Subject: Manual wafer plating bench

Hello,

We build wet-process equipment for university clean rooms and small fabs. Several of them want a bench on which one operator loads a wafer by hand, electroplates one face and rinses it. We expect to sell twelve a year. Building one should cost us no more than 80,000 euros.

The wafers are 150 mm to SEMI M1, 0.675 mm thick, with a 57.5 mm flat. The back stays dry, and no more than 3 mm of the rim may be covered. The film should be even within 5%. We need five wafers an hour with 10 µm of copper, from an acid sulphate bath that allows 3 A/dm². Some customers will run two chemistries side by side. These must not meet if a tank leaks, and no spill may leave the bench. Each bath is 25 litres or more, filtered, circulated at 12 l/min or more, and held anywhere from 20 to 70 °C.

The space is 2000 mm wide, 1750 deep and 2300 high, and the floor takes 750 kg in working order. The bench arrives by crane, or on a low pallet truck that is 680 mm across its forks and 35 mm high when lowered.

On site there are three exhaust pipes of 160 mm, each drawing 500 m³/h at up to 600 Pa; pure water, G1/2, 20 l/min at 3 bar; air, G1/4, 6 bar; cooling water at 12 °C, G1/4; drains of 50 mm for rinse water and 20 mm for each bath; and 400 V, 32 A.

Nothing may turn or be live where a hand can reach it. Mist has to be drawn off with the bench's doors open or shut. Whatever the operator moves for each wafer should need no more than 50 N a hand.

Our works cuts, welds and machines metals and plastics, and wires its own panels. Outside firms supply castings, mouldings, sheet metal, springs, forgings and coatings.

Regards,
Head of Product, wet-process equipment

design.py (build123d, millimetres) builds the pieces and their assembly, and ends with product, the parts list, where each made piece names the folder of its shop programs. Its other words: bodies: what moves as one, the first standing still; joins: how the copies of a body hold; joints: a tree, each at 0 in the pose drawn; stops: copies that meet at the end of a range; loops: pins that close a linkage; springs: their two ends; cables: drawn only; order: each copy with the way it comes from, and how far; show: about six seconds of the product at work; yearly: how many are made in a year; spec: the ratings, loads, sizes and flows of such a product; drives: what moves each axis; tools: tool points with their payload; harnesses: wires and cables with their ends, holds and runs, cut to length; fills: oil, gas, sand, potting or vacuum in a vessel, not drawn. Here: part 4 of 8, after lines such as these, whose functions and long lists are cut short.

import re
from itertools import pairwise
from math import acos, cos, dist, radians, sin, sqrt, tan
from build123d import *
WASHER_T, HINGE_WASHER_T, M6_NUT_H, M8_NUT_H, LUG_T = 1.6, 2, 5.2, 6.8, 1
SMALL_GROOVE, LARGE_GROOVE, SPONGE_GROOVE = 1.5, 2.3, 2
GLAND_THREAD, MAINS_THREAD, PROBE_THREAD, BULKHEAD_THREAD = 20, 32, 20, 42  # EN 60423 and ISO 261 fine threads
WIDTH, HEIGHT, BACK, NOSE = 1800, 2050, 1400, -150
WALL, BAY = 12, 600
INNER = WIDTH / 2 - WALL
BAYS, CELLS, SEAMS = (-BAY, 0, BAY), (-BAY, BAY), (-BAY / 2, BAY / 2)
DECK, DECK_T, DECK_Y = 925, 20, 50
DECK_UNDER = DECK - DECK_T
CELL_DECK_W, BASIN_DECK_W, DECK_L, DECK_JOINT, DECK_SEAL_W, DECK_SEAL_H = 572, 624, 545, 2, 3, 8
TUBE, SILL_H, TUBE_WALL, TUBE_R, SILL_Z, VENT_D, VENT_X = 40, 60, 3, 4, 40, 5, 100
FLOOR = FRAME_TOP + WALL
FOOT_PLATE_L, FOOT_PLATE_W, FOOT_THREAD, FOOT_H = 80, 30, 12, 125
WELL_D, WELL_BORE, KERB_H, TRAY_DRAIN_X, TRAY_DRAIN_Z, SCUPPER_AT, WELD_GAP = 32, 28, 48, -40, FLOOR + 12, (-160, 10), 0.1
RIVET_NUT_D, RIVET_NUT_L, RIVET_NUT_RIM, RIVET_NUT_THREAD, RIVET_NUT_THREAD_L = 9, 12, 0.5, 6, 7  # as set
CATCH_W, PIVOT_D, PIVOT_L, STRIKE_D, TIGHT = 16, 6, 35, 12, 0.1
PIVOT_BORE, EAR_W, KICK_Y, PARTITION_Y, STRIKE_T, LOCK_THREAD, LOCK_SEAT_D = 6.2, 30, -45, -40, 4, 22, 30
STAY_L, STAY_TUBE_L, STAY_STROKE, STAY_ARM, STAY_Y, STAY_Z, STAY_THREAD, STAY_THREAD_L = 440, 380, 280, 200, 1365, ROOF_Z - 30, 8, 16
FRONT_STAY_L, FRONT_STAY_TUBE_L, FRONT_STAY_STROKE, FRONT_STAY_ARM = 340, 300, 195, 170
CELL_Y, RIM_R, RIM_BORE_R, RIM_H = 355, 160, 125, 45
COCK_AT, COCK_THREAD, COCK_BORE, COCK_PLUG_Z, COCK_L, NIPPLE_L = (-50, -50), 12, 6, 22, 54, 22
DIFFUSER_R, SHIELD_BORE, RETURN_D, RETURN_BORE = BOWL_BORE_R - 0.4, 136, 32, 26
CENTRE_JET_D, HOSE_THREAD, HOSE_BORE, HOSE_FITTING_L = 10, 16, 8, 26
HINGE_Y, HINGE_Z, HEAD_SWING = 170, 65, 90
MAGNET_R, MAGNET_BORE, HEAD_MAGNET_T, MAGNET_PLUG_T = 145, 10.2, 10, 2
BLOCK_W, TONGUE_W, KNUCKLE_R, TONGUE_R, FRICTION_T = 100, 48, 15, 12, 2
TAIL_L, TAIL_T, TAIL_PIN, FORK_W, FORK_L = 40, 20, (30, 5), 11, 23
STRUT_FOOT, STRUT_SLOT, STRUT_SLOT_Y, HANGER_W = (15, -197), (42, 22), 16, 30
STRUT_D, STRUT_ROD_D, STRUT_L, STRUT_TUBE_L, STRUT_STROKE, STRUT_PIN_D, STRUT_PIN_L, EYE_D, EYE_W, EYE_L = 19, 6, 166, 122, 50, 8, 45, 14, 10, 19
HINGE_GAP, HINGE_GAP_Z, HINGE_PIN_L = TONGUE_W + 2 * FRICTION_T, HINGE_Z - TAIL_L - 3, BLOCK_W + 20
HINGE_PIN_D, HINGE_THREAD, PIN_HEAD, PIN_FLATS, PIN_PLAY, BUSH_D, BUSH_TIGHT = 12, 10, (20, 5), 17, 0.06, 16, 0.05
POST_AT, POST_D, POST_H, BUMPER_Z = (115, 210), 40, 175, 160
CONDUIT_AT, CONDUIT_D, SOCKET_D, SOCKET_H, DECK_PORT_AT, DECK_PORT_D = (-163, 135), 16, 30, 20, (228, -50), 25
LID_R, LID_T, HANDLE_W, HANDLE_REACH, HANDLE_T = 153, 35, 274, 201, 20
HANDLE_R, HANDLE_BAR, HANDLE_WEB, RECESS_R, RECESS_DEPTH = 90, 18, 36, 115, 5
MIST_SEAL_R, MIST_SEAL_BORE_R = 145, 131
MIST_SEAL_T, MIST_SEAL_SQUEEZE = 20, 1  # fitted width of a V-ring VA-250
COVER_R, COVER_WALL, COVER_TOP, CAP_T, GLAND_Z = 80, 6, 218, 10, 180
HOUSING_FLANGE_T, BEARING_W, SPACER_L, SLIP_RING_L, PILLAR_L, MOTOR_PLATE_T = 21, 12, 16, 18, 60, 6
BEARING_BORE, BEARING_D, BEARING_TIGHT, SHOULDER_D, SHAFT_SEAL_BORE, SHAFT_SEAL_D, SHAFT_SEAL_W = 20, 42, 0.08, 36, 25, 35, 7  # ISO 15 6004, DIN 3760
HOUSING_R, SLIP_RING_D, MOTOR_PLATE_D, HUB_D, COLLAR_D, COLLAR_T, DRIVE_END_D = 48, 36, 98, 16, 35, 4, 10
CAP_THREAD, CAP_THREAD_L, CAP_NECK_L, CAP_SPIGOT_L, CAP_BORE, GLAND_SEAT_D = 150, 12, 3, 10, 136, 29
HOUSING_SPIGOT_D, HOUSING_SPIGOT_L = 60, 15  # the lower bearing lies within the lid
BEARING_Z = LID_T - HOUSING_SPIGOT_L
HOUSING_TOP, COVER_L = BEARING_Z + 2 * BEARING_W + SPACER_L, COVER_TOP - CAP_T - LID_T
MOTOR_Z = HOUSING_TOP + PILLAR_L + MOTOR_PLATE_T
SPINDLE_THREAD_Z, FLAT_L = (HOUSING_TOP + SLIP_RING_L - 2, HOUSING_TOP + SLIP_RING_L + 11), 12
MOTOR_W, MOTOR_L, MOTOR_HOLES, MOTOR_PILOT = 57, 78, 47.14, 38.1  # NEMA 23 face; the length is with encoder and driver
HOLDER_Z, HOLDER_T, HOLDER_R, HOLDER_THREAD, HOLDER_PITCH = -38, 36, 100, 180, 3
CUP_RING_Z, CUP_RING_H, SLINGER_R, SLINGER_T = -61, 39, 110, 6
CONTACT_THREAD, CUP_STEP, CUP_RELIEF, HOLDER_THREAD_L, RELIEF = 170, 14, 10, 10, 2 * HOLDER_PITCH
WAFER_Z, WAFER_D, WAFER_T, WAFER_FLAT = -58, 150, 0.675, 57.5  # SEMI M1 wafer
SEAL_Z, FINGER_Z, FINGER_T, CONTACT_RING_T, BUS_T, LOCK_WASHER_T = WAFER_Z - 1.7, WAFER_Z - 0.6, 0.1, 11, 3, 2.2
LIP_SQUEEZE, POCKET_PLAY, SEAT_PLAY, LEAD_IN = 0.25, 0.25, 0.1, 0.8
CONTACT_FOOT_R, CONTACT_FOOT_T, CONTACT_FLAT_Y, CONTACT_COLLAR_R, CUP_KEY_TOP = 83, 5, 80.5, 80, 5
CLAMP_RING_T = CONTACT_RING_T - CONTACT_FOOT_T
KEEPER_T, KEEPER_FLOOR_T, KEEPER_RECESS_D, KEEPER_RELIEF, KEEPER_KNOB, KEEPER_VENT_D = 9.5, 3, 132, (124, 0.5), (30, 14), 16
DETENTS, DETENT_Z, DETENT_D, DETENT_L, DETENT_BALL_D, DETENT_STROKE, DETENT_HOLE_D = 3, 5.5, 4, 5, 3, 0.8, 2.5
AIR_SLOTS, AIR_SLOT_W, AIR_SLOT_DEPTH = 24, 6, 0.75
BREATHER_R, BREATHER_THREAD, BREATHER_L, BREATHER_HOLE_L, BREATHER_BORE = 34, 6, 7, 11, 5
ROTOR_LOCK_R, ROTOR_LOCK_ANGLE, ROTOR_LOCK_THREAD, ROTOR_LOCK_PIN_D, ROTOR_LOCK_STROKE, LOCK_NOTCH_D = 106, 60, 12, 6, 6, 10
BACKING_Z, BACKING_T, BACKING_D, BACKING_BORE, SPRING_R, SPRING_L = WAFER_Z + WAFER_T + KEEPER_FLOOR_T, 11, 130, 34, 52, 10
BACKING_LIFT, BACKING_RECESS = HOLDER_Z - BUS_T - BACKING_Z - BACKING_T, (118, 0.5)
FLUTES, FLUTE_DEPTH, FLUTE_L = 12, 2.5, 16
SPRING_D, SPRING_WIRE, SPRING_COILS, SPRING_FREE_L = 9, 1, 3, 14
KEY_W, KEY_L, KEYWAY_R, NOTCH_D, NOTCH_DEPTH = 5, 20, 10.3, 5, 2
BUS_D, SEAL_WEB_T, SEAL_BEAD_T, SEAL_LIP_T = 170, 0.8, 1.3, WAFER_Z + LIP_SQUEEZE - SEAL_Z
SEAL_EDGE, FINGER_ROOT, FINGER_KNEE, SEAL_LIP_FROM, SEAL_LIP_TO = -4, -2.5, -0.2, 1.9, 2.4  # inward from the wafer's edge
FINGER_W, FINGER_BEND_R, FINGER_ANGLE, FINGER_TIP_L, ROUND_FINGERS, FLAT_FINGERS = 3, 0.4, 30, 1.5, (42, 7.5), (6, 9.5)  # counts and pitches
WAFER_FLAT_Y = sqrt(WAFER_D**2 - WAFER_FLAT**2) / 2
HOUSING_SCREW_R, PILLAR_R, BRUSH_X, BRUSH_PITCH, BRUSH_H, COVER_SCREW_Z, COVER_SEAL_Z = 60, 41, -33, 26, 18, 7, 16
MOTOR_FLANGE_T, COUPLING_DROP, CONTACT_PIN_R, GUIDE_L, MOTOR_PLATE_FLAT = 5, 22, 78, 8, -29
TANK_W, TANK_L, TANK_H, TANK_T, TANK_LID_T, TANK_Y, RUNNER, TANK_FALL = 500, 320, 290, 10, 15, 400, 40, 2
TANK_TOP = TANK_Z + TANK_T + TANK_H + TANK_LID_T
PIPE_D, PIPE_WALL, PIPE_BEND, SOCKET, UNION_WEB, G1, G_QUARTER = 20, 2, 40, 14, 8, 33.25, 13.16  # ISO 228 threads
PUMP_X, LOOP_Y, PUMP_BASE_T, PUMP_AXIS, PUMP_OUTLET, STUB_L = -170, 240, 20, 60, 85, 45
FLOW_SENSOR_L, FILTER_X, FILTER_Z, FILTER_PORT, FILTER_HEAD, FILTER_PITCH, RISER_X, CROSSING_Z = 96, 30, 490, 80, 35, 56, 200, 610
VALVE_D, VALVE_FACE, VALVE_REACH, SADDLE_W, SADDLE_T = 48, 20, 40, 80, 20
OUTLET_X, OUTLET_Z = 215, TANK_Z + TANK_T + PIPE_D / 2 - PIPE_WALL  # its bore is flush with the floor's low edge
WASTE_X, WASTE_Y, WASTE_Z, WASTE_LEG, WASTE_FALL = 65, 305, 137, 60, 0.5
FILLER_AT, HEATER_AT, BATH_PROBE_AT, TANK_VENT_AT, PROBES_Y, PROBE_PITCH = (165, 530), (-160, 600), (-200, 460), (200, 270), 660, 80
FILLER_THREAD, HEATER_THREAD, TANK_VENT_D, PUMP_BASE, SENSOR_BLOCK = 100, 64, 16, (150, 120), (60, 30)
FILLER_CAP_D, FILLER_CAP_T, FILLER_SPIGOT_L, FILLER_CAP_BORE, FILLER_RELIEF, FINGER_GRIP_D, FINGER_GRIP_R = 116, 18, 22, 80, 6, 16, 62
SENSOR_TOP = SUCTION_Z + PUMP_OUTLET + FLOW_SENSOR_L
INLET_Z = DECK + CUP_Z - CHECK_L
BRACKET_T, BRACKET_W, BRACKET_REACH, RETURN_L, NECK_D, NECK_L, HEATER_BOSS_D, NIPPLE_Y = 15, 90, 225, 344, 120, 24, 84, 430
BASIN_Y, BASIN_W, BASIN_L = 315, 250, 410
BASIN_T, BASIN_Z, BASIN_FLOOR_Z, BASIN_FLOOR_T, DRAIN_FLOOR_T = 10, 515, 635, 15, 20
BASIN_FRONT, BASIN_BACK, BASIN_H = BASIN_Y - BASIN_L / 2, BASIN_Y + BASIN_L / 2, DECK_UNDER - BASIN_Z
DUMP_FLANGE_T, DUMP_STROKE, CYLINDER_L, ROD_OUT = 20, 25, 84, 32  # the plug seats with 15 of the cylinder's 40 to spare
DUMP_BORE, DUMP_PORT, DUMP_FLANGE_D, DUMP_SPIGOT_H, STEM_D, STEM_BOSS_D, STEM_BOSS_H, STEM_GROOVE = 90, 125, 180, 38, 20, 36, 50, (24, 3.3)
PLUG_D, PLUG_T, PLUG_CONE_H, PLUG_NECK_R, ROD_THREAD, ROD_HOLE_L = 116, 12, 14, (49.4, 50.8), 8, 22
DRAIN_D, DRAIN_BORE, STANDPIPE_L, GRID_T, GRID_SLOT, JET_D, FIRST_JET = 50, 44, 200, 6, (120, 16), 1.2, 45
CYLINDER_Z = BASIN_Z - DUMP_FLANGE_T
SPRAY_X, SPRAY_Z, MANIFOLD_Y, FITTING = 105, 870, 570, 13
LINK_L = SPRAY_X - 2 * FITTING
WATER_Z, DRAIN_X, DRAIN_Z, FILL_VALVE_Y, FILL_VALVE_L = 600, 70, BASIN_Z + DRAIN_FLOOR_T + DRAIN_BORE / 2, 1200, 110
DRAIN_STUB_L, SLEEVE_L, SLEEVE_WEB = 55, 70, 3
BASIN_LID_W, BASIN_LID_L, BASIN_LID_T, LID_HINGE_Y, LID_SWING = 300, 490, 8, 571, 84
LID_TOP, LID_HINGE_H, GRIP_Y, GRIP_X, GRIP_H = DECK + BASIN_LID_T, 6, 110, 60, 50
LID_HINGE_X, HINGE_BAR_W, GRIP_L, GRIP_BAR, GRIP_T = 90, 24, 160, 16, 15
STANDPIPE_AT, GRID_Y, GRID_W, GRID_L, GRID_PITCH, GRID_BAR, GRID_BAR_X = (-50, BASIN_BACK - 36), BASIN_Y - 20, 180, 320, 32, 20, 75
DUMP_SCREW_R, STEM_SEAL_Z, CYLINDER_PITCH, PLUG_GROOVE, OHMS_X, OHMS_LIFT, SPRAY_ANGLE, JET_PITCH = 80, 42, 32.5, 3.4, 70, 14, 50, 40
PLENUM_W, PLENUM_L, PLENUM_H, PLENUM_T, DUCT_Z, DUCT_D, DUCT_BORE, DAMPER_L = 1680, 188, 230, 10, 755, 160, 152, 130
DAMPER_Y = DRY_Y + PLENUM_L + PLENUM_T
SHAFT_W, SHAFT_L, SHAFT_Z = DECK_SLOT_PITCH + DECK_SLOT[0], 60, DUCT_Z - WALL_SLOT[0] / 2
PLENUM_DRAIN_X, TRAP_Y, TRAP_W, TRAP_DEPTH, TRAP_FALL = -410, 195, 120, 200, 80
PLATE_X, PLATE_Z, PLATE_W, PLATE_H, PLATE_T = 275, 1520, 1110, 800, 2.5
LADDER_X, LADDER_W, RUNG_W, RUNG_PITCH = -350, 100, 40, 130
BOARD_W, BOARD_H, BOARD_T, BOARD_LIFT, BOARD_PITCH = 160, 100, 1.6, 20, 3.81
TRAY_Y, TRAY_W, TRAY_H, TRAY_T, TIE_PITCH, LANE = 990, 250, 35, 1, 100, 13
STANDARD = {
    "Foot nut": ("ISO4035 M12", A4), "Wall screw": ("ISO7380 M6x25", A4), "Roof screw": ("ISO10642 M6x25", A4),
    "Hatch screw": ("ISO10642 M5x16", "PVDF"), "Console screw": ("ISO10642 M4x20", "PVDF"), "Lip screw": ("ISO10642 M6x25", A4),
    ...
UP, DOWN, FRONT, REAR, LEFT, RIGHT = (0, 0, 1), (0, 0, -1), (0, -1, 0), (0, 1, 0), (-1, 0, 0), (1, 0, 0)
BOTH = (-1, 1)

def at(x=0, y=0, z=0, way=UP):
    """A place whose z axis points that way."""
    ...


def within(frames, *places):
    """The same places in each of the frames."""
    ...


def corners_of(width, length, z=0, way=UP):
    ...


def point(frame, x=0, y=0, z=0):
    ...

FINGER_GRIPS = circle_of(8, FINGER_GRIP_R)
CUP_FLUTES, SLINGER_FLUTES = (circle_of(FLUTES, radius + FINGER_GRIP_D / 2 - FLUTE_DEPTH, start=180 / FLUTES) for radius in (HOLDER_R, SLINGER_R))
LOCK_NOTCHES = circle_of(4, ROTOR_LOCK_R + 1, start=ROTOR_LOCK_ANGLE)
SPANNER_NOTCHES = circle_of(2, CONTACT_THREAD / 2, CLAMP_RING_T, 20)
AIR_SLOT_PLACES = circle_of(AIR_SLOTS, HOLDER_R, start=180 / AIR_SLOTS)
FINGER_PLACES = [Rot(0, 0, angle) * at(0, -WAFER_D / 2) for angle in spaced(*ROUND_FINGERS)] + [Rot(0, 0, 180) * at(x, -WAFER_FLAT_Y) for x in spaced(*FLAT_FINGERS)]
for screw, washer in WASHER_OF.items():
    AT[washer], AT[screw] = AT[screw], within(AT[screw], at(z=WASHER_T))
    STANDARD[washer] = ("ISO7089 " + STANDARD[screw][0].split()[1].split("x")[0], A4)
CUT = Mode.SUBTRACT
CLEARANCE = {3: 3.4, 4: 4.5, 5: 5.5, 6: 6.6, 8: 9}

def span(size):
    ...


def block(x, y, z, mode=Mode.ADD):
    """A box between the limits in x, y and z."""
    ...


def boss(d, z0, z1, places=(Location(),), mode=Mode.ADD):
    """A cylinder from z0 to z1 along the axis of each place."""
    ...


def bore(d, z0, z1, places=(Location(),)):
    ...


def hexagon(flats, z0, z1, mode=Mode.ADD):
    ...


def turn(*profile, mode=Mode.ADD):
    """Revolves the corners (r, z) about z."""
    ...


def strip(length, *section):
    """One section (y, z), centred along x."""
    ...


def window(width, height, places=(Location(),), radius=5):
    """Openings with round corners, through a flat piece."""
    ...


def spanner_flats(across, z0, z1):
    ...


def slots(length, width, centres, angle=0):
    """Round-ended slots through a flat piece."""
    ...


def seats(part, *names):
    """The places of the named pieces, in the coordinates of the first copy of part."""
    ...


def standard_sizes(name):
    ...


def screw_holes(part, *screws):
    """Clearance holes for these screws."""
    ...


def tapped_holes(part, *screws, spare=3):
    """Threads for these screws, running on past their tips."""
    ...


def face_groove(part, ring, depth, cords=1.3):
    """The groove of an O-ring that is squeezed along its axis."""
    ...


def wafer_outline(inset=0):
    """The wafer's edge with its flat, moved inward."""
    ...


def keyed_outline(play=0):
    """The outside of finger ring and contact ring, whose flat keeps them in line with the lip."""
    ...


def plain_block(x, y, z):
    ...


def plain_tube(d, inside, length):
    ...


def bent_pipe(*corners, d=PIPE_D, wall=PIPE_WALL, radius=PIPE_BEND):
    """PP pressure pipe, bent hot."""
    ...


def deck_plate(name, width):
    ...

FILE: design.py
def make_strut_hanger():
    """Two of them, welded under the deck, hold the gas spring's foot"""
    with BuildPart() as hanger:
        block(span(WALL), span(HANGER_W), (-HANGER_W / 2, -DECK_T - HINGE_Z - STRUT_FOOT[1]))
        bore(STRUT_PIN_D - TIGHT, *span(WALL), [at(way=RIGHT)])
    return hanger.part


def make_hinge_bush():
    length, inside, outside = (BLOCK_W - HINGE_GAP) / 2, HINGE_PIN_D / 2, (BUSH_D + BUSH_TIGHT) / 2
    with BuildPart() as bush:
        turn((inside, 0), (outside, 0), (outside, 1.5 - length), (BUSH_D / 2 - 0.5, -length), (inside, -length))
    return bush.part


def make_friction_washer():
    return plain_tube(2 * KNUCKLE_R, HINGE_PIN_D + 0.2, FRICTION_T)


def make_hinge_pin():
    """Its nut draws the cheeks onto the friction washers"""
    head_d, head_t = PIN_HEAD
    with BuildPart() as pin:
        boss(head_d, 0, head_t)
        boss(HINGE_PIN_D - PIN_PLAY, 2 - BLOCK_W, 0)
        boss(HINGE_THREAD, -HINGE_PIN_L, 0)
        rims = pin.edges().sort_by(Axis.Z)
        chamfer([rims[0], rims[-1]], 1)
        spanner_flats(PIN_FLATS, 0, head_t)
    return pin.part


def make_rest_post():
    """The open head leans on it. It passes through the deck, and is welded on both faces"""
    with BuildPart() as post:
        boss(POST_D, -DECK_T, POST_H)
        chamfer(post.edges().sort_by(Axis.Z)[-1], 2)
        bore(16, -8, 0, seats("Rest post", "Post bumper"))
        bore(8, -20, 0, seats("Rest post", "Post bumper"))
    return post.part


def make_conduit_socket():
    return plain_tube(SOCKET_D, GLAND_THREAD, SOCKET_H)


# ---------------------------------------------------------------- head
def make_head_lid():
    """Disc, loop handle and hinge tongue from one plate."""
    axis_z = LID_T - KNUCKLE_R
    with BuildPart() as lid:
        with BuildSketch(Plane.XY.offset(LID_T)) as tongue:
            Circle(LID_R)
            Rectangle(TONGUE_W, HINGE_Y + TAIL_L, align=(Align.CENTER, Align.MIN))
            fillet(tongue.vertices().group_by(Axis.Y)[-2], 5.5)
        extrude(amount=-2 * KNUCKLE_R)
        fillet(lid.edges().filter_by(Axis.X).group_by(Axis.Y)[-1].sort_by(Axis.Z)[-1], TONGUE_R)
        block(span(TONGUE_W), (HINGE_Y + KNUCKLE_R, HINGE_Y + TAIL_L), (0, LID_T - TAIL_T), CUT)
        with BuildSketch():  # the tail's fork
            with Locations((0, HINGE_Y + TAIL_L)):
                SlotOverall(2 * FORK_L, FORK_W, rotation=90)
        extrude(amount=LID_T, both=True, mode=CUT)
        bore(STRUT_PIN_D - TIGHT, *span(TONGUE_W), [at(0, HINGE_Y + TAIL_PIN[0], axis_z + TAIL_PIN[1], RIGHT)])
        with BuildSketch(Plane.XY.offset(LID_T)) as handle:
            Circle(LID_R)
            with Locations((0, -HANDLE_REACH / 2)):
                RectangleRounded(HANDLE_W, HANDLE_REACH, HANDLE_R)
            fillet([corner for corner in handle.vertices() if corner.Y < -1 and Vector(corner).length < LID_R + 0.01], 12)
        extrude(amount=-HANDLE_T)
        with BuildSketch() as grips:
            with Locations((0, -HANDLE_REACH / 2)):
                RectangleRounded(HANDLE_W - 2 * HANDLE_BAR, HANDLE_REACH - 2 * HANDLE_BAR, HANDLE_R - HANDLE_BAR)
            Circle(LID_R + 2, mode=CUT)
            Rectangle(HANDLE_WEB, 2 * HANDLE_REACH, mode=CUT)
            offset(amount=-6)
            offset(amount=6)
        extrude(grips.sketch, LID_T, dir=UP, mode=CUT)
        boss(2 * LID_R, 0, LID_T)
        bore(HINGE_PIN_D, *span(TONGUE_W), [at(0, HINGE_Y, axis_z, RIGHT)])
        with BuildSketch():
            Circle(MIST_SEAL_R + 1)
            Circle(MIST_SEAL_BORE_R, mode=CUT)
        extrude(amount=MIST_SEAL_T, mode=CUT)
        turn((0, 0), (RECESS_R + RECESS_DEPTH, 0), (RECESS_R, RECESS_DEPTH), (0, RECESS_DEPTH), mode=CUT)
        bore(SHAFT_SEAL_D, 0, SHAFT_SEAL_W, seats("Head lid", "Shaft seal"))
        bore(SHAFT_SEAL_D - 4, 0, LID_T)
        bore(HOUSING_SPIGOT_D, BEARING_Z, LID_T)
        bore(ROTOR_LOCK_THREAD, -LID_T, 0, seats("Head lid", "Rotor lock"))  # M12 x 1.5
        bore(MAGNET_BORE, -MAGNET_PLUG_T - 1, HEAD_MAGNET_T, seats("Head lid", "Head magnet"))
        face_groove("Head lid", "Housing O-ring", SMALL_GROOVE)
        tapped_holes("Head lid", "Housing screw")
    return lid.part


def make_magnet_plug():
    """Welded in, it keeps the bath's mist from the magnet"""
    with BuildPart() as plug:
        boss(MAGNET_BORE, 0, MAGNET_PLUG_T)
    return plug.part


def make_bearing_housing():
    """Acetal, so that no plating current passes the bearings"""
    outside, top, seat = COVER_R - COVER_WALL - 0.15, HOUSING_TOP - LID_T, (BEARING_D - BEARING_TIGHT) / 2
    root, low, high = COVER_R - COVER_WALL - 1.6, COVER_SEAL_Z - 1.3, COVER_SEAL_Z + 1.3
    with BuildPart() as housing:
        boss(2 * outside, 0, HOUSING_FLANGE_T)
        chamfer(housing.edges().sort_by(Axis.Z)[-1], 1)
        boss(2 * HOUSING_R, 0, top)
        boss(HOUSING_SPIGOT_D - SEAT_PLAY, -HOUSING_SPIGOT_L, 0)
        chamfer(housing.edges().sort_by(Axis.Z)[0], 1)
        bore(SHOULDER_D, -HOUSING_SPIGOT_L, top)
        for face, way in ((-HOUSING_SPIGOT_L, 1), (top, -1)):  # bearing seats with their lead-ins
            turn((0, face), (seat + 0.5, face), (seat, face + way), (seat, face + way * BEARING_W), (0, face + way * BEARING_W), mode=CUT)
        turn((root, low), (COVER_R, low), (COVER_R, high), (root, high), mode=CUT)  # O-ring groove
        screw_holes("Bearing housing", "Housing screw")
        tapped_holes("Bearing housing", "Cover screw", "Brush screw")
        bore(5, -13, 0, seats("Bearing housing", "Motor pillar"))
    return housing.part


def make_spindle():
    """Turns the holder, and carries the cathode current"""
    collar, thread_end, top = HOLDER_Z + HOLDER_T, SPINDLE_THREAD_Z[1], MOTOR_Z - COUPLING_DROP - 2
    hub, track, seat, drive = (HUB_D - 0.04) / 2, SHAFT_SEAL_BORE / 2, BEARING_BORE / 2, DRIVE_END_D / 2
    with BuildPart() as spindle:
        turn((0, HOLDER_Z), (hub - 0.5, HOLDER_Z), (hub, HOLDER_Z + 0.5), (hub, collar), (COLLAR_D / 2, collar), (COLLAR_D / 2, collar + COLLAR_T),
             (track, collar + COLLAR_T), (track, BEARING_Z - 2), (track - 0.5, BEARING_Z), (seat, BEARING_Z), (seat, thread_end - 0.7), (seat - 0.7, thread_end),
             (drive, thread_end), (drive, top - 0.5), (drive - 0.5, top), (0, top))
        with BuildSketch(Plane(seats("Spindle", "Spindle key")[0])):
            SlotOverall(KEY_L, KEY_W)  # DIN 6885 keyseat
        extrude(amount=KEY_W, mode=CUT)
        block((drive - 1, drive), span(DRIVE_END_D), (top - FLAT_L, MOTOR_Z), CUT)  # flat for the coupling
        tapped_holes("Spindle", "Bus screw")
    return spindle.part


def make_bearing_spacer():
    return plain_tube(SHAFT_SEAL_BORE, BEARING_BORE + 0.1, SPACER_L)


def make_slip_ring():
    with BuildPart() as ring:
        boss(SHAFT_SEAL_BORE, 0, SLIP_RING_L)  # bears on the inner ring only
        boss(SLIP_RING_D, 3, SLIP_RING_L)
        bore(BEARING_BORE + 0.04, 0, SLIP_RING_L)
    return ring.part


def make_motor_plate():
    with BuildPart() as mount:
        boss(MOTOR_PLATE_D, 0, MOTOR_PLATE_T)
        block((-MOTOR_PLATE_D, MOTOR_PLATE_FLAT), span(MOTOR_PLATE_D), (0, MOTOR_PLATE_T), CUT)  # with the cap off, the brush holder is unscrewed and lifts out here on its leads
        bore(MOTOR_PILOT + 0.1, 0, MOTOR_PLATE_T)  # NEMA 23 pilot
        screw_holes("Motor plate", "Motor plate screw")
        tapped_holes("Motor plate", "Motor screw")
    return mount.part


def make_drive_cover():
    with BuildPart() as cover:
        boss(2 * COVER_R, 0, COVER_L)
        bore(2 * (COVER_R - COVER_WALL), 0, COVER_L)
        bore(CAP_THREAD, COVER_L - CAP_THREAD_L, COVER_L)  # its mouth stays plain for the cap's O-ring
        bore(GLAND_THREAD, -10, 0, seats("Drive cover", "Head gland"))
        bore(GLAND_SEAT_D, 0, 3, seats("Drive cover", "Head gland"))
        screw_holes("Drive cover", "Cover screw")
    return cover.part


def make_cover_cap():
    with BuildPart() as cap:
        boss(CAP_THREAD, -CAP_SPIGOT_L, -CAP_NECK_L)
        chamfer(cap.edges().sort_by(Axis.Z)[0], 1.5)
        boss(CAP_THREAD - 2 * SMALL_GROOVE, -CAP_NECK_L, 0)  # the thread's relief takes the O-ring
        boss(2 * COVER_R, 0, CAP_T)
        bore(CAP_BORE, -CAP_SPIGOT_L, 0)
        fillet(cap.edges().filter_by(GeomType.CIRCLE).sort_by(Axis.Z)[-1], 5)
    return cap.part

def make_holder_body():
    shoulder, thread = CUP_RING_Z + CUP_RING_H - HOLDER_Z, HOLDER_THREAD / 2
    with BuildPart() as body:
        turn((HUB_D / 2, 0), (thread - 2, 0), (thread, 1), (thread, HOLDER_THREAD_L), (thread - 2.2, HOLDER_THREAD_L), (thread - 2.2, shoulder), (HOLDER_R, shoulder),  # DIN 76 relief
             (SLINGER_R, HOLDER_T - SLINGER_T), (SLINGER_R, HOLDER_T), (HUB_D / 2, HOLDER_T))
        block((0, KEYWAY_R), span(KEY_W), (0, HOLDER_T), CUT)  # DIN 6885 keyway
        face_groove("Holder body", "Hub O-ring", SMALL_GROOVE)
        bore(4, -24, 0, seats("Holder body", "Guide screw"))
        bore(BREATHER_THREAD, -BREATHER_HOLE_L, 0, seats("Holder body", "Breather"))
        bore(BREATHER_BORE, -HOLDER_T, 0, seats("Holder body", "Breather"))
        bore(FINGER_GRIP_D, 0, HOLDER_T, SLINGER_FLUTES)
        bore(LOCK_NOTCH_D, 0, HOLDER_T, LOCK_NOTCHES)  # for the rotor lock
    return body.part


def make_bus_plate():
    """Leads the current from the spindle to the contact pins"""
    with BuildPart() as bus:
        boss(BUS_D, 0, BUS_T)
        screw_holes("Bus plate", "Bus screw")
        bore(3.97, -BUS_T, 0, seats("Bus plate", "Contact pin"))
        bore(4.2, -20, 0, seats("Bus plate", "Guide screw"))
        bore(BREATHER_BORE, -HOLDER_T - BUS_T, 0, seats("Bus plate", "Breather"))
        bore(SPRING_D + 1, 0, SPRING_L, seats("Bus plate", "Backing spring"))
    return bus.part


def make_backing_plate():
    """Six springs press it on with 135 N: 98 for the lip, 37 for the fingers. Its PTFE rim slips on the keeper as the cup ring turns, so nothing rubs the wafer"""
    name = "Backing plate"
    with BuildPart() as backing:
        boss(BACKING_D, 0, BACKING_T)
        bore(BACKING_RECESS[0], 0, BACKING_RECESS[1])
        bore(BACKING_BORE, 0, BACKING_T)
        bore(SPRING_D + 1, 0, SPRING_L, seats(name, "Backing spring"))
        bore(CLEARANCE[5], -BACKING_T, 0, seats(name, "Guide screw"))
        bore(10, -1, BACKING_T, seats(name, "Guide screw"))
    return backing.part


def make_cup_ring():
    """Loaded lying on a table; both hands then screw it home on the locked rotor, with 40 N each for 8 N m. Its sponge ring stands 20 over the bath.

    It dips in at a slant, turning at 200 rpm. The slots' roofs lie 2.25 under the wafer, which holds the air back with 26 Pa;
    the wafer drives the bath outward with 45 Pa, and the slots fling it off as an impeller's channels do
    """
    seat, step = SEAL_Z - CUP_RING_Z, FINGER_Z - CUP_RING_Z
    with BuildPart() as cup:
        boss(2 * HOLDER_R, 0, CUP_RING_H)
        chamfer(cup.edges().sort_by(Axis.Z)[0], 5)
        bore(HOLDER_THREAD + 1, CUP_RING_H - RELIEF, CUP_RING_H)  # lead-in
        bore(HOLDER_THREAD, CUP_STEP, CUP_RING_H)
        bore(HOLDER_THREAD + 0.5, CUP_STEP, CUP_STEP + CUP_RELIEF)  # DIN 76 relief
        bore(CONTACT_THREAD, CUP_KEY_TOP, CUP_STEP)
        extrude(Pos(0, 0, step) * keyed_outline(SEAT_PLAY), CUP_KEY_TOP, mode=CUT)
        extrude(Pos(0, 0, seat) * wafer_outline(SEAL_EDGE - SEAT_PLAY), CUP_KEY_TOP, mode=CUT)
        extrude(wafer_outline(SEAL_LIP_TO + SEAT_PLAY), seat, mode=CUT)
        chamfer(cup.faces().sort_by(Axis.Z)[0].inner_wires()[0].edges(), LEAD_IN)
        with Locations(*AIR_SLOT_PLACES):
            block((-HOLDER_R / 2, 0), span(AIR_SLOT_W), (0, AIR_SLOT_DEPTH), CUT)
        face_groove("Cup ring", "Cup O-ring", SPONGE_GROOVE, cords=1)
        bore(FINGER_GRIP_D, CUP_RING_H - FLUTE_L, CUP_RING_H, CUP_FLUTES)  # above the bath
    return cup.part


def make_lip_seal():
    """Lip and bead follow the wafer's edge and flat, which keys it in the cup ring; the bead presses the finger ring on the contact ring"""
    with BuildPart() as seal:
        extrude(wafer_outline(SEAL_EDGE), SEAL_BEAD_T)
        extrude(Pos(0, 0, SEAL_WEB_T) * wafer_outline(FINGER_ROOT), SEAL_BEAD_T, mode=CUT)
        extrude(wafer_outline(SEAL_LIP_FROM), SEAL_LIP_T)
        extrude(wafer_outline(SEAL_LIP_TO), SEAL_LIP_T, mode=CUT)
    return seal.part


def finger_blank(reach):
    """The flat ring, with fingers that end so far inside the wafer's edge."""
    with BuildPart() as blank:
        extrude(keyed_outline(), FINGER_T)
        extrude(wafer_outline(FINGER_ROOT), FINGER_T, mode=CUT)
        with Locations(*FINGER_PLACES):
            block(span(FINGER_W), (SEAL_EDGE, reach), (0, FINGER_T))
    return blank.part


def make_finger_ring():
    """48 like fingers are bent up outside the lip. The wafer presses their tips back by 0.3, with 0.8 N each on the seed layer, 1.3 inside its edge"""
    with BuildPart() as tip:
        with BuildSketch(Plane.XZ) as section:
            Rectangle(FINGER_W, FINGER_T, align=(Align.CENTER, Align.MIN))
        revolve(section.sketch, Axis((0, 0, FINGER_T + FINGER_BEND_R), RIGHT), FINGER_ANGLE)
        extrude(tip.faces().sort_by(Axis.Y)[-1], FINGER_TIP_L)
    with BuildPart() as ring:
        add(finger_blank(FINGER_KNEE))
        with Locations(*within(FINGER_PLACES, at(0, FINGER_KNEE))):
            add(tip.part)
    return ring.part


def make_contact_ring():
    """Lies keyed on the finger ring. Its bore is the pocket for a SEMI M1 wafer, whose flat it holds within 1 degree of the lip's"""
    with BuildPart() as ring:
        extrude(keyed_outline(), CONTACT_FOOT_T)
        boss(2 * CONTACT_COLLAR_R, 0, CONTACT_RING_T)
        extrude(wafer_outline(-POCKET_PLAY), CONTACT_RING_T, mode=CUT)
        chamfer(ring.faces().sort_by(Axis.Z)[-1].inner_wires()[0].edges(), LEAD_IN)
        bore(DETENT_HOLE_D, 0, 2 * DETENT_L, seats("Contact ring", "Keeper detent"))
    return ring.part


def make_clamp_ring():
    """Holds the contact ring down. It is of the cup ring's plastic, so that their thread stays tight in a warm bath"""
    inside, outside = CONTACT_COLLAR_R + SEAT_PLAY, CONTACT_THREAD / 2
    with BuildPart() as ring:
        turn((inside, 0), (outside - 1, 0), (outside, 1), (outside, CLAMP_RING_T), (inside, CLAMP_RING_T))
        bore(NOTCH_D, -NOTCH_DEPTH, 0, SPANNER_NOTCHES)
    return ring.part


def make_wafer_keeper():
    """Clicks into the pocket behind the wafer, and holds it on the lip while the cup ring is carried and screwed on"""
    (relief_d, relief), (knob_d, knob_h), rim, recess, vent = KEEPER_RELIEF, KEEPER_KNOB, WAFER_D / 2, KEEPER_RECESS_D / 2, KEEPER_VENT_D / 2
    with BuildPart() as keeper:
        turn((vent, relief), (relief_d / 2, relief), (relief_d / 2, 0), (rim, 0), (rim, KEEPER_T), (recess, KEEPER_T),
             (recess, KEEPER_FLOOR_T), (knob_d / 2, KEEPER_FLOOR_T), (knob_d / 2, knob_h), (vent, knob_h))
        block(span(WAFER_D), (WAFER_FLAT_Y, rim), (0, KEEPER_T), CUT)
        bore(DETENT_D - TIGHT, -DETENT_L, 0, seats("Wafer keeper", "Keeper detent"))
    return keeper.part


# ---------------------------------------------------------------- bath loop
def tank_plate(width, front, back, level):
    """A plate between the floor's slope and a level edge; y is from the tank's front."""
    strip(width, *((y, (y - TANK_T) * tan(radians(TANK_FALL))) for y in (front, back)), (back, level), (front, level))


def make_tank_runner():
    with BuildPart() as runner:
        tank_plate(RUNNER, 0, TANK_L, -RUNNER)
    return runner.part


def make_tank_floor():
    """Falls toward the outlet in the front wall."""
    lean, length = TANK_T * tan(radians(TANK_FALL)), TANK_L - TANK_T
    with BuildPart() as floor:
        strip(TANK_W, (0, 0), (length, 0), (length, TANK_T), (lean, TANK_T))
    return floor.part


def make_tank_front():
    with BuildPart() as wall:
        tank_plate(TANK_W, 0, TANK_T, TANK_T + TANK_H)
        bore(PIPE_D, 0, TANK_T, seats("Tank front", "Tank stub"))
    return wall.part


def make_tank_back():
    with BuildPart() as wall:
        tank_plate(TANK_W, TANK_L - TANK_T, TANK_L, TANK_H)
    return wall.part


def make_tank_end():
    with BuildPart() as wall:
        tank_plate(TANK_T, TANK_T, TANK_L - TANK_T, TANK_H)
    return wall.part


def make_tank_lid():
    name = "Tank lid"
    with BuildPart() as lid:
        block(span(TANK_W), (0, TANK_L), (0, TANK_LID_T))
        bore(NECK_D, -TANK_LID_T, 0, seats(name, "Filler cap", "Cooling coil"))
        bore(HEATER_BOSS_D, -TANK_LID_T, 0, seats(name, "Heater"))
        bore(PROBE_THREAD, -TANK_LID_T, 0, seats(name, "Temperature probe", "Low level switch", "High level switch"))
        bore(COCK_THREAD, -TANK_LID_T, 0, seats(name, "Hose nipple"))
        bore(RETURN_D + 2, 0, RETURN_L, seats(name, "Return pipe"))
        bore(TANK_VENT_D, 0, TANK_LID_T, [at(*TANK_VENT_AT)])
    return lid.part


def make_tank_stub():
    return plain_tube(PIPE_D, PIPE_D - 2 * PIPE_WALL, STUB_L)


def make_filler_neck():
    return plain_tube(NECK_D, FILLER_THREAD, NECK_L)


def make_heater_boss():
    return plain_tube(HEATER_BOSS_D, HEATER_THREAD, NECK_L)


def make_filler_cap():
    """Opened to hose the tank out; a new bath is poured into the open cell, and runs down the return pipe."""
    with BuildPart() as cap:
        boss(FILLER_THREAD, -FILLER_SPIGOT_L, -FILLER_RELIEF)
        chamfer(cap.edges().sort_by(Axis.Z)[0], FILLER_RELIEF / 2)
        boss(FILLER_THREAD - FILLER_RELIEF, -FILLER_RELIEF, 0)
        boss(FILLER_CAP_D, 0, FILLER_CAP_T)
        chamfer(cap.edges().sort_by(Axis.Z)[-1], 2)
        bore(FILLER_CAP_BORE, -FILLER_SPIGOT_L, 0)
        bore(FINGER_GRIP_D, 0, FILLER_CAP_T, FINGER_GRIPS)
    return cap.part


def make_filter_bracket():
    """One strip, bent hot."""
    under = FILTER_Z + FILTER_HEAD - TANK_TOP
    with BuildPart() as bracket:
        strip(BRACKET_W, (0, 0), (BRACKET_T, 0), (BRACKET_T, under + BRACKET_T), (-BRACKET_REACH, under + BRACKET_T), (-BRACKET_REACH, under), (0, under))
        for corner, radius in (((0, 0, under), BRACKET_T), ((0, BRACKET_T, under + BRACKET_T), 2 * BRACKET_T)):
            fillet(bracket.edges().filter_by(Axis.X).sort_by_distance(corner)[0], radius)
        screw_holes("Filter bracket", "Filter screw")
    return bracket.part


def make_pump_base():
    with BuildPart() as base:
        block(*map(span, PUMP_BASE), (0, PUMP_BASE_T))
        tapped_holes("Pump base", "Pump screw", spare=PUMP_BASE_T)
    return base.part


def make_valve_saddle():
    """Takes a knock on the drain valve off the tank's stub."""
    with BuildPart() as saddle:
        block(span(SADDLE_W), (FLOOR - OUTLET_Z, -VALVE_D / 8), (0, SADDLE_T))
        bore(VALVE_D + 1, 0, SADDLE_T)
    return saddle.part


def pump_line_path():
    rise = FILTER_Z - SENSOR_TOP - UNION_WEB
    return (0, 0, 0), (0, 0, rise), (FILTER_X - FILTER_PORT - UNION_WEB - PUMP_X, 0, rise)


def make_pump_line():
    return bent_pipe(*pump_line_path())


def cell_line_path():
    start, rise, back = FILTER_X + FILTER_PORT + UNION_WEB, CROSSING_Z - FILTER_Z, CELL_Y - LOOP_Y
    return (0, 0, 0), (RISER_X - start, 0, 0), (RISER_X - start, 0, rise), (-start, back, rise), (-start, back, INLET_Z - UNION_WEB - FILTER_Z)


def make_cell_line():
    return bent_pipe(*cell_line_path())


def waste_bend_path():
    coupler = seats("Waste bend", "Waste coupler")[0]
    return (0, 0, 0), (0, -WASTE_LEG, 0), *(tuple(point(coupler, z=-UNION_WEB - back)) for back in (WASTE_LEG, 0))


def make_waste_bend():
    return bent_pipe(*waste_bend_path())


def make_waste_pipe():
    """Falls from the drain valve, under the tank, to the fab's waste line for that bath."""
    return plain_tube(PIPE_D, PIPE_D - 2 * PIPE_WALL, BACK - WASTE_Y - UNION_WEB - 1)


# ---------------------------------------------------------------- quick-dump rinse
def make_basin_deck():
    with BuildPart() as deck:
        deck_plate("Basin deck", BASIN_DECK_W)
        window(BASIN_W, BASIN_L, seats("Basin deck", "Basin floor"), 8)
    return deck.part


def make_basin_side():
    return plain_block(span(BASIN_T), span(BASIN_L + 2 * BASIN_T), (0, BASIN_H))


def make_basin_front():
    with BuildPart() as wall:
        block(span(BASIN_W), (0, BASIN_H), (0, BASIN_T))
        bore(PROBE_THREAD, -BASIN_T, 0, seats("Basin front", "Resistivity probe"))
    return wall.part


def make_basin_back():
    name = "Basin back"
    with BuildPart() as wall:
        block(span(BASIN_W), (0, BASIN_H), (0, BASIN_T))
        bore(PIPE_D, 0, 2 * BASIN_L, seats(name, "Spray bar"))
        bore(DRAIN_D, 0, BASIN_T, seats(name, "Drain stub"))
    return wall.part


def make_basin_floor():
    with BuildPart() as floor:
        block(span(BASIN_W), span(BASIN_L), (0, BASIN_FLOOR_T))
        bore(DUMP_BORE, 0, BASIN_FLOOR_T)
        bore(DRAIN_D, 0, BASIN_FLOOR_T, seats("Basin floor", "Standpipe"))
    return floor.part


def make_drain_floor():
    with BuildPart() as floor:
        block(span(BASIN_W), span(BASIN_L), (0, DRAIN_FLOOR_T))
        bore(DUMP_PORT, 0, DRAIN_FLOOR_T)
        tapped_holes("Drain floor", "Dump flange screw")
    return floor.part


def make_standpipe():
    """The sprays' 19 l/min stand 11 over its edge, and stay under their jets"""
    return plain_tube(DRAIN_D, DRAIN_BORE, STANDPIPE_L)


def make_grid_bar():
    return plain_block(span(GRID_BAR), span(GRID_L), (0, GRID_BAR))


def make_basin_grid():
    """The wafer carrier stands on it"""
    with BuildPart() as grid:
        with BuildSketch():
            RectangleRounded(GRID_W, GRID_L, 8)
            with GridLocations(0, GRID_PITCH, 1, GRID_L // GRID_PITCH - 1):
                SlotOverall(*GRID_SLOT, mode=CUT)
        extrude(amount=GRID_T)
    return grid.part


def make_dump_flange():
    """Carries cylinder and plug, which come out with it"""
    guide, hub, spigot, rim = STEM_D / 2 + 0.1, STEM_BOSS_D / 2, DUMP_PORT / 2 - 0.2, DUMP_FLANGE_D / 2
    with BuildPart() as flange:
        turn((guide, 0), (rim, 0), (rim, DUMP_FLANGE_T), (spigot, DUMP_FLANGE_T), (spigot, DUMP_SPIGOT_H),
             (hub, STEM_SEAL_Z), (hub, STEM_BOSS_H), (guide + 0.5, STEM_BOSS_H), (guide, STEM_BOSS_H - 1))
        bore(STEM_GROOVE[0], *span(STEM_GROOVE[1]), seats("Dump flange", "Stem O-ring"))
        face_groove("Dump flange", "Dump flange O-ring", LARGE_GROOVE)
        screw_holes("Dump flange", "Dump flange screw")
        tapped_holes("Dump flange", "Cylinder screw")
    return flange.part


def make_dump_plug():
    top, stem, rim, (root, lip) = BASIN_FLOOR_Z - CYLINDER_Z - ROD_OUT, STEM_D / 2, PLUG_D / 2, PLUG_NECK_R
    with BuildPart() as plug:
        turn((0, 0), (stem - 1, 0), (stem, 3), (stem, top - PLUG_T - PLUG_CONE_H), (rim, top - PLUG_T), (rim, top), (0, top))
        turn((root, top - PLUG_GROOVE), (rim, top - PLUG_GROOVE), (rim, top), (lip, top), mode=CUT)  # undercut neck, onto which the O-ring is stretched
        bore(ROD_THREAD, 0, ROD_HOLE_L)
    return plug.part


def make_spray_bar():
    length = MANIFOLD_Y - FITTING - BASIN_FRONT
    with BuildPart() as bar:
        boss(PIPE_D, 0, length)
        bore(PIPE_D - 2 * PIPE_WALL, 0, length)
        bore(JET_D, 0, PIPE_D, [at(z=z, way=REAR) for z in range(FIRST_JET, BASIN_L - JET_PITCH, JET_PITCH)])
    return bar.part


def make_spray_link():
    return plain_tube(PIPE_D, PIPE_D - 2 * PIPE_WALL, LINK_L)


def water_line_path():
    return (0, 0, SPRAY_Z - FITTING - LINK_L - 2 * UNION_WEB - WATER_Z), (0, 0, 0), (0, FILL_VALVE_Y - UNION_WEB - MANIFOLD_Y, 0)


def make_water_line():
    return bent_pipe(*water_line_path())


def make_drain_stub():
    """Welded in on the bench, with its bore flush with the drain floor"""
    return plain_tube(DRAIN_D, DRAIN_BORE, DRAIN_STUB_L)


def make_drain_pipe():
    """Falls to the rear, and draws out of its sleeve to free the basin"""
    return plain_tube(DRAIN_D, DRAIN_BORE, BACK - BASIN_BACK - DRAIN_STUB_L - 2 * SLEEVE_WEB - 1)


def make_basin_lid():
    with BuildPart() as lid:
        block(span(BASIN_LID_W), (-BASIN_LID_L, 0), (0, BASIN_LID_T))
        fillet(lid.edges().filter_by(Axis.Z).group_by(Axis.Y)[0], 5)
        screw_holes("Basin lid", "Grip screw")
        tapped_holes("Basin lid", "Lid leaf screw")
    return lid.part


def make_lid_grip():
    with BuildPart() as grip:
        with BuildSketch(Plane.XZ) as bridge:
            with Locations((0, GRIP_H - GRIP_BAR / 2)):
                Rectangle(GRIP_L, GRIP_BAR)
            with Locations(*((i * GRIP_X, GRIP_H / 2) for i in BOTH)):
                Rectangle(GRIP_BAR, GRIP_H)
            fillet(bridge.vertices().filter_by_position(Axis.Y, 1, GRIP_H), 4)
        extrude(amount=GRIP_T / 2, both=True)
        tapped_holes("Lid grip", "Grip screw")
    return grip.part


def make_hinge_bar():
    with BuildPart() as bar:
        block(span(BASIN_LID_W), (0, HINGE_BAR_W), (0, BASIN_LID_T))
        tapped_holes("Hinge bar", "Deck leaf screw")
    return bar.part


# ---------------------------------------------------------------- exhaust and electrics
def make_plenum_plate():
    return plain_block(span(PLENUM_W), (0, PLENUM_L), (0, PLENUM_T))


def make_plenum_end():
    return plain_block(span(PLENUM_T), (0, PLENUM_L), span(PLENUM_H - 2 * PLENUM_T))


def make_plenum_back():
    with BuildPart() as back:
        block(span(PLENUM_W), span(PLENUM_H), (0, PLENUM_T))
        bore(DUCT_BORE, -PLENUM_T, 0, seats("Plenum back", "Damper"))
        bore(8, -PLENUM_T, 0, seats("Plenum back", "Pressure switch"))
        bore(PIPE_D, 0, PLENUM_T, within(seats("Plenum back", "Plenum drain"), at(way=REAR)))
        tapped_holes("Plenum back", "Pressure switch screw", spare=PLENUM_T)
    return back.part


def plenum_drain_path():
    rising = TRAP_Y + TRAP_W
    return (0, 0, 0), (0, TRAP_Y, 0), (0, TRAP_Y, -TRAP_DEPTH), (0, rising, -TRAP_DEPTH), (0, rising, -TRAP_FALL), (0, BACK - DAMPER_Y + PLENUM_T, -TRAP_FALL)


def make_plenum_drain():
    """Leads condensate from the plenum's floor to the fab's acid drain. Its trap drains against a suction of up to 780 Pa."""
    return bent_pipe(*plenum_drain_path())


def make_shaft_floor():
    return plain_block(span(SHAFT_W), (-SHAFT_L, 0), (-PLENUM_T, 0))


def make_shaft_side():
    return plain_block(span(PLENUM_T), (-SHAFT_L, 0), (-PLENUM_T, DECK_UNDER - SHAFT_Z))


def make_shaft_front():
    """The exhaust strip is screwed down on the shaft's edges, so 94% of the air comes from over the deck, with the doors open or shut."""
    return plain_block(span(SHAFT_W + 2 * PLENUM_T), (-PLENUM_T, DECK_UNDER - SHAFT_Z), (0, PLENUM_T))


def make_cell_shaft_front():
    with BuildPart() as front:
        add(make_shaft_front())
        bore(HOSE_THREAD, -PLENUM_T, 0, seats("Cell shaft front", "Plenum nipple"))  # M16 x 1.5
    return front.part


def make_exhaust_duct():
    return plain_tube(DUCT_D, DUCT_BORE, BACK - DAMPER_Y - DAMPER_L)


def make_mounting_plate():
    name = "Mounting plate"
    with BuildPart() as panel:
        block(span(PLATE_W), span(PLATE_H), (0, PLATE_T))
        screw_holes(name, "Plate screw", "Earth screw")
        tapped_holes(name, "Rail screw", "Trunking screw", "Tie rail screw")  # 3.5 pitches, which strip at 4 kN
        bore(3, -PLATE_T, 0, seats(name, "Board pillar"))
        bore(6, 0, PLATE_T, seats(name, "Earth stud"))
    return panel.part


def make_tie_ladder():
    with BuildPart() as ladder:
        with BuildSketch():
            RectangleRounded(LADDER_W, PLATE_H, 5)
        extrude(amount=PLATE_T)
        window(LADDER_W - 30, RUNG_PITCH - RUNG_W, [at(0, k * RUNG_PITCH) for k in range(-2, 3)])
        slots(20, 5, [(k * LANE, (rung - 2.5) * RUNG_PITCH) for k in range(-2, 3) for rung in range(6)], 90)
        screw_holes("Tie ladder", "Ladder screw")
    return ladder.part


def make_interface_board():
    """Couples the sensors and the cell voltages to the controller; its relays cut a heater at low level, and all power at a leak."""
    with BuildPart() as board:
        block(span(BOARD_W), span(BOARD_H), (0, BOARD_T))
        bore(3.2, -BOARD_T, 0, seats("Interface board", "Board screw"))
    return board.part


# ---------------------------------------------------------------- standard parts
CAP_HEADS = {3: (5.5, 2.5), 4: (7, 3), 5: (8.5, 4), 6: (10, 5), 8: (13, 6)}
BUTTON_HEADS = {3: (5.6, 2.4), 4: (7.6, 2.2), 5: (9.5, 2.75), 6: (10.5, 3.3)}
NUTS = {"ISO4035 M8": (13, 4), "ISO4032 M6": (10, M6_NUT_H), "ISO4032 M8": (13, M8_NUT_H), "ISO7040 M10": (16, 8.4), "ISO4035 M12": (18, 6)}
WASHERS = {"ISO7089 M6": (12, 6.4, WASHER_T), "ISO7089 M8": (16, 8.4, WASHER_T), "ISO7089 M10": (20, 10.5, HINGE_WASHER_T)}


def make_standard(name):
    size = STANDARD[name][0]
    if size in WASHERS:
        return plain_tube(*WASHERS[size])
    kind, d, length = (*standard_sizes(name), 0)[:3]
    with BuildPart() as part:
        if size in NUTS:
            hexagon(NUTS[size][0], 0, NUTS[size][1])
            if kind == "ISO7040":
                boss(1.5 * d, 0, NUTS[size][1] + 3)
            bore(d, 0, 2 * d)
        elif kind == "ORING":
            Torus((d + length) / 2, length / 2)
        elif kind in ("MAGNET", "ISO2338", "STUD"):
            boss(d, 0, length)
        elif kind == "ISO4762":
            boss(d, -length, 0)
            boss(CAP_HEADS[d][0], 0, d)
            hexagon(CAP_HEADS[d][1], 0.45 * d, d, CUT)
        elif kind == "ISO10642":
            turn((0, -length), (d / 2, -length), (d / 2, -0.62 * d), (1.12 * d, 0), (0, 0))
            hexagon(0.62 * d, -0.44 * d, 0, CUT)
        else:
            across, high = BUTTON_HEADS[d]
            turn((0, -length), (d / 2, -length), (d / 2, 0), (across / 2, 0), (0.46 * across, 0.4 * high), (0.22 * across, high), (0, high))
            hexagon(0.6 * d, 0.4 * high, high, CUT)
    return part.part


# ---------------------------------------------------------------- bought units, by their outsides
def sockets(ports):
    """The mouths that these plugs go into"""
    for plug, place in ports.values():
        kind, *_, ways = (plug + " 1" * (" " not in plug)).split()
        if kind in ("M8", "M12"):
            bore(int(kind[1:]), -10, 0, [place])
            boss(int(kind[1:]) - 4, -10, -1, [place])
        else:
            width, height, depth = {"RJ45": (11.9, 6.9, 14), "C13": (24, 16, 18), "pluggable": (BOARD_PITCH * int(ways) + 1, 7, 7)}[kind]
            with Locations(place):
                block(span(width), span(height), (-depth, 0), CUT)
            if kind == "C13":
                with Locations(*within([place], at(-7, -2), at(0, 2), at(7, -2))):
                    block(span(2), span(4), (-depth, -2))  # IEC 60320 C14 pins


def make_levelling_foot():
    with BuildPart() as foot:
        turn((0, 0), (20, 0), (20, 6), (9, 12), (6, 12), (6, FOOT_H), (0, FOOT_H))
        hexagon(6, FOOT_H - 8, FOOT_H, CUT)
    return foot.part


def push_in_plug(d):
    with BuildPart() as stopper:
        boss(d + TIGHT, -10, 0)
        boss(d + 5, 0, 2)
        bore(d - 3, -10, 0)
    return stopper.part


def make_well_plug():
    return push_in_plug(WELL_BORE)


def make_deck_plug():
    return push_in_plug(DECK_PORT_D)


def make_deck_seal():
    """Pressed into the joints round the three deck plates, which squeeze it by a third"""
    squeeze = DECK_SEAL_W - DECK_JOINT
    with BuildPart() as seal:
        block(span(2 * (INNER + squeeze)), (-squeeze, DECK_JOINT + DECK_L + DECK_SEAL_W), (-DECK_SEAL_H, 0))
        for x in BAYS:
            with Locations((x, DECK_JOINT)):
                block(span(CELL_DECK_W if x else BASIN_DECK_W - 2 * squeeze), (0, DECK_L), (-DECK_SEAL_H, 0), CUT)
    return seal.part


def stay_tube(length):
    with BuildPart() as tube:
        block((0, length), span(20), (0.5, 8.5))
        boss(20, 0.5, 8.5)
        block((20, length - 10), span(16.2), (2.4, 6.6), CUT)
        block((20, length), span(12.2), (2.4, 6.6), CUT)
        bore(10.1, 0, 9)
    return tube.part


def stay_rod(shut_length, tube_length, stroke):
    head = tube_length - 10 - stroke - shut_length
    with BuildPart() as rod:
        block((head, 0), span(12), (2.5, 6.5))
        block((head - 50, head), span(16), (2.5, 6.5))
        boss(20, 0.5, 8.5)
        bore(10.1, 0, 9)
    return rod.part


def make_stay_tube():
    return stay_tube(STAY_TUBE_L)


def make_stay_rod():
    return stay_rod(STAY_L, STAY_TUBE_L, STAY_STROKE)


def make_front_stay_tube():
    return stay_tube(FRONT_STAY_TUBE_L)


def make_front_stay_rod():
    return stay_rod(FRONT_STAY_L, FRONT_STAY_TUBE_L, FRONT_STAY_STROKE)


def make_stay_pin():
    with BuildPart() as screw:
        turn((0, -STAY_THREAD_L), (STAY_THREAD / 2, -STAY_THREAD_L), (STAY_THREAD / 2, 0), (5, 0), (5, 9), (8, 9), (8, 16), (0, 16))
        hexagon(5, 12, 16, CUT)
    return screw.part


def make_rivet_nut():
    """As set, with its bulge behind the tube's wall."""
    body, inside = RIVET_NUT_D / 2, RIVET_NUT_THREAD / 2
    with BuildPart() as nut:
        turn((inside, 0), (body + RIVET_NUT_RIM, 0), (body, -RIVET_NUT_RIM), (body, -RIVET_NUT_L), (inside, -RIVET_NUT_L))
        boss(RIVET_NUT_D + 2.5, -TUBE_WALL - 1.5, -TUBE_WALL)
        bore(RIVET_NUT_D - 1.5, RIVET_NUT_THREAD_L - RIVET_NUT_L, 0)
    return nut.part


def grooved_pin(d, length):
    with BuildPart() as pin:
        boss(d, 0, length)
        chamfer(pin.edges().sort_by(Axis.Z)[-1], 0.8)
    return pin.part


def make_pivot_pin():
    return grooved_pin(PIVOT_D, PIVOT_L)


def make_strut_pin():
    return grooved_pin(STRUT_PIN_D, STRUT_PIN_L)


def make_door_washer():
    return plain_tube(14, 6.4, 2)


def make_door_spacer():
    return plain_tube(14, 6.4, 6.5)


def make_door_catch():
    with BuildPart() as catch:
        block(span(44), (0, 42), (0, CATCH_W))
        bore(4.5, 0, CATCH_W, within([at(0, 28)], *corners_of(28, 12)))
    return catch.part


def countersunk_disc(name, screw):
    with BuildPart() as disc:
        boss(STRIKE_D, 0, STRIKE_T)
        screw_holes(name, screw)
    return disc.part


def make_door_strike():
    return countersunk_disc("Door strike", "Strike screw")


def make_door_magnet():
    return countersunk_disc("Door magnet", "Magnet screw")


def make_lock_barrel():
    with BuildPart() as barrel:
        turn((6, -22), (11, -22), (11, 0), (14, 0), (14, 4), (6, 4))
    return barrel.part


def make_lock_cam():
    with BuildPart() as cam:
        boss(11.9, -23, 2)
        block((-9, 42), span(18), (-27, -23))
        block(span(8), span(2), (-2, 2), CUT)
    return cam.part
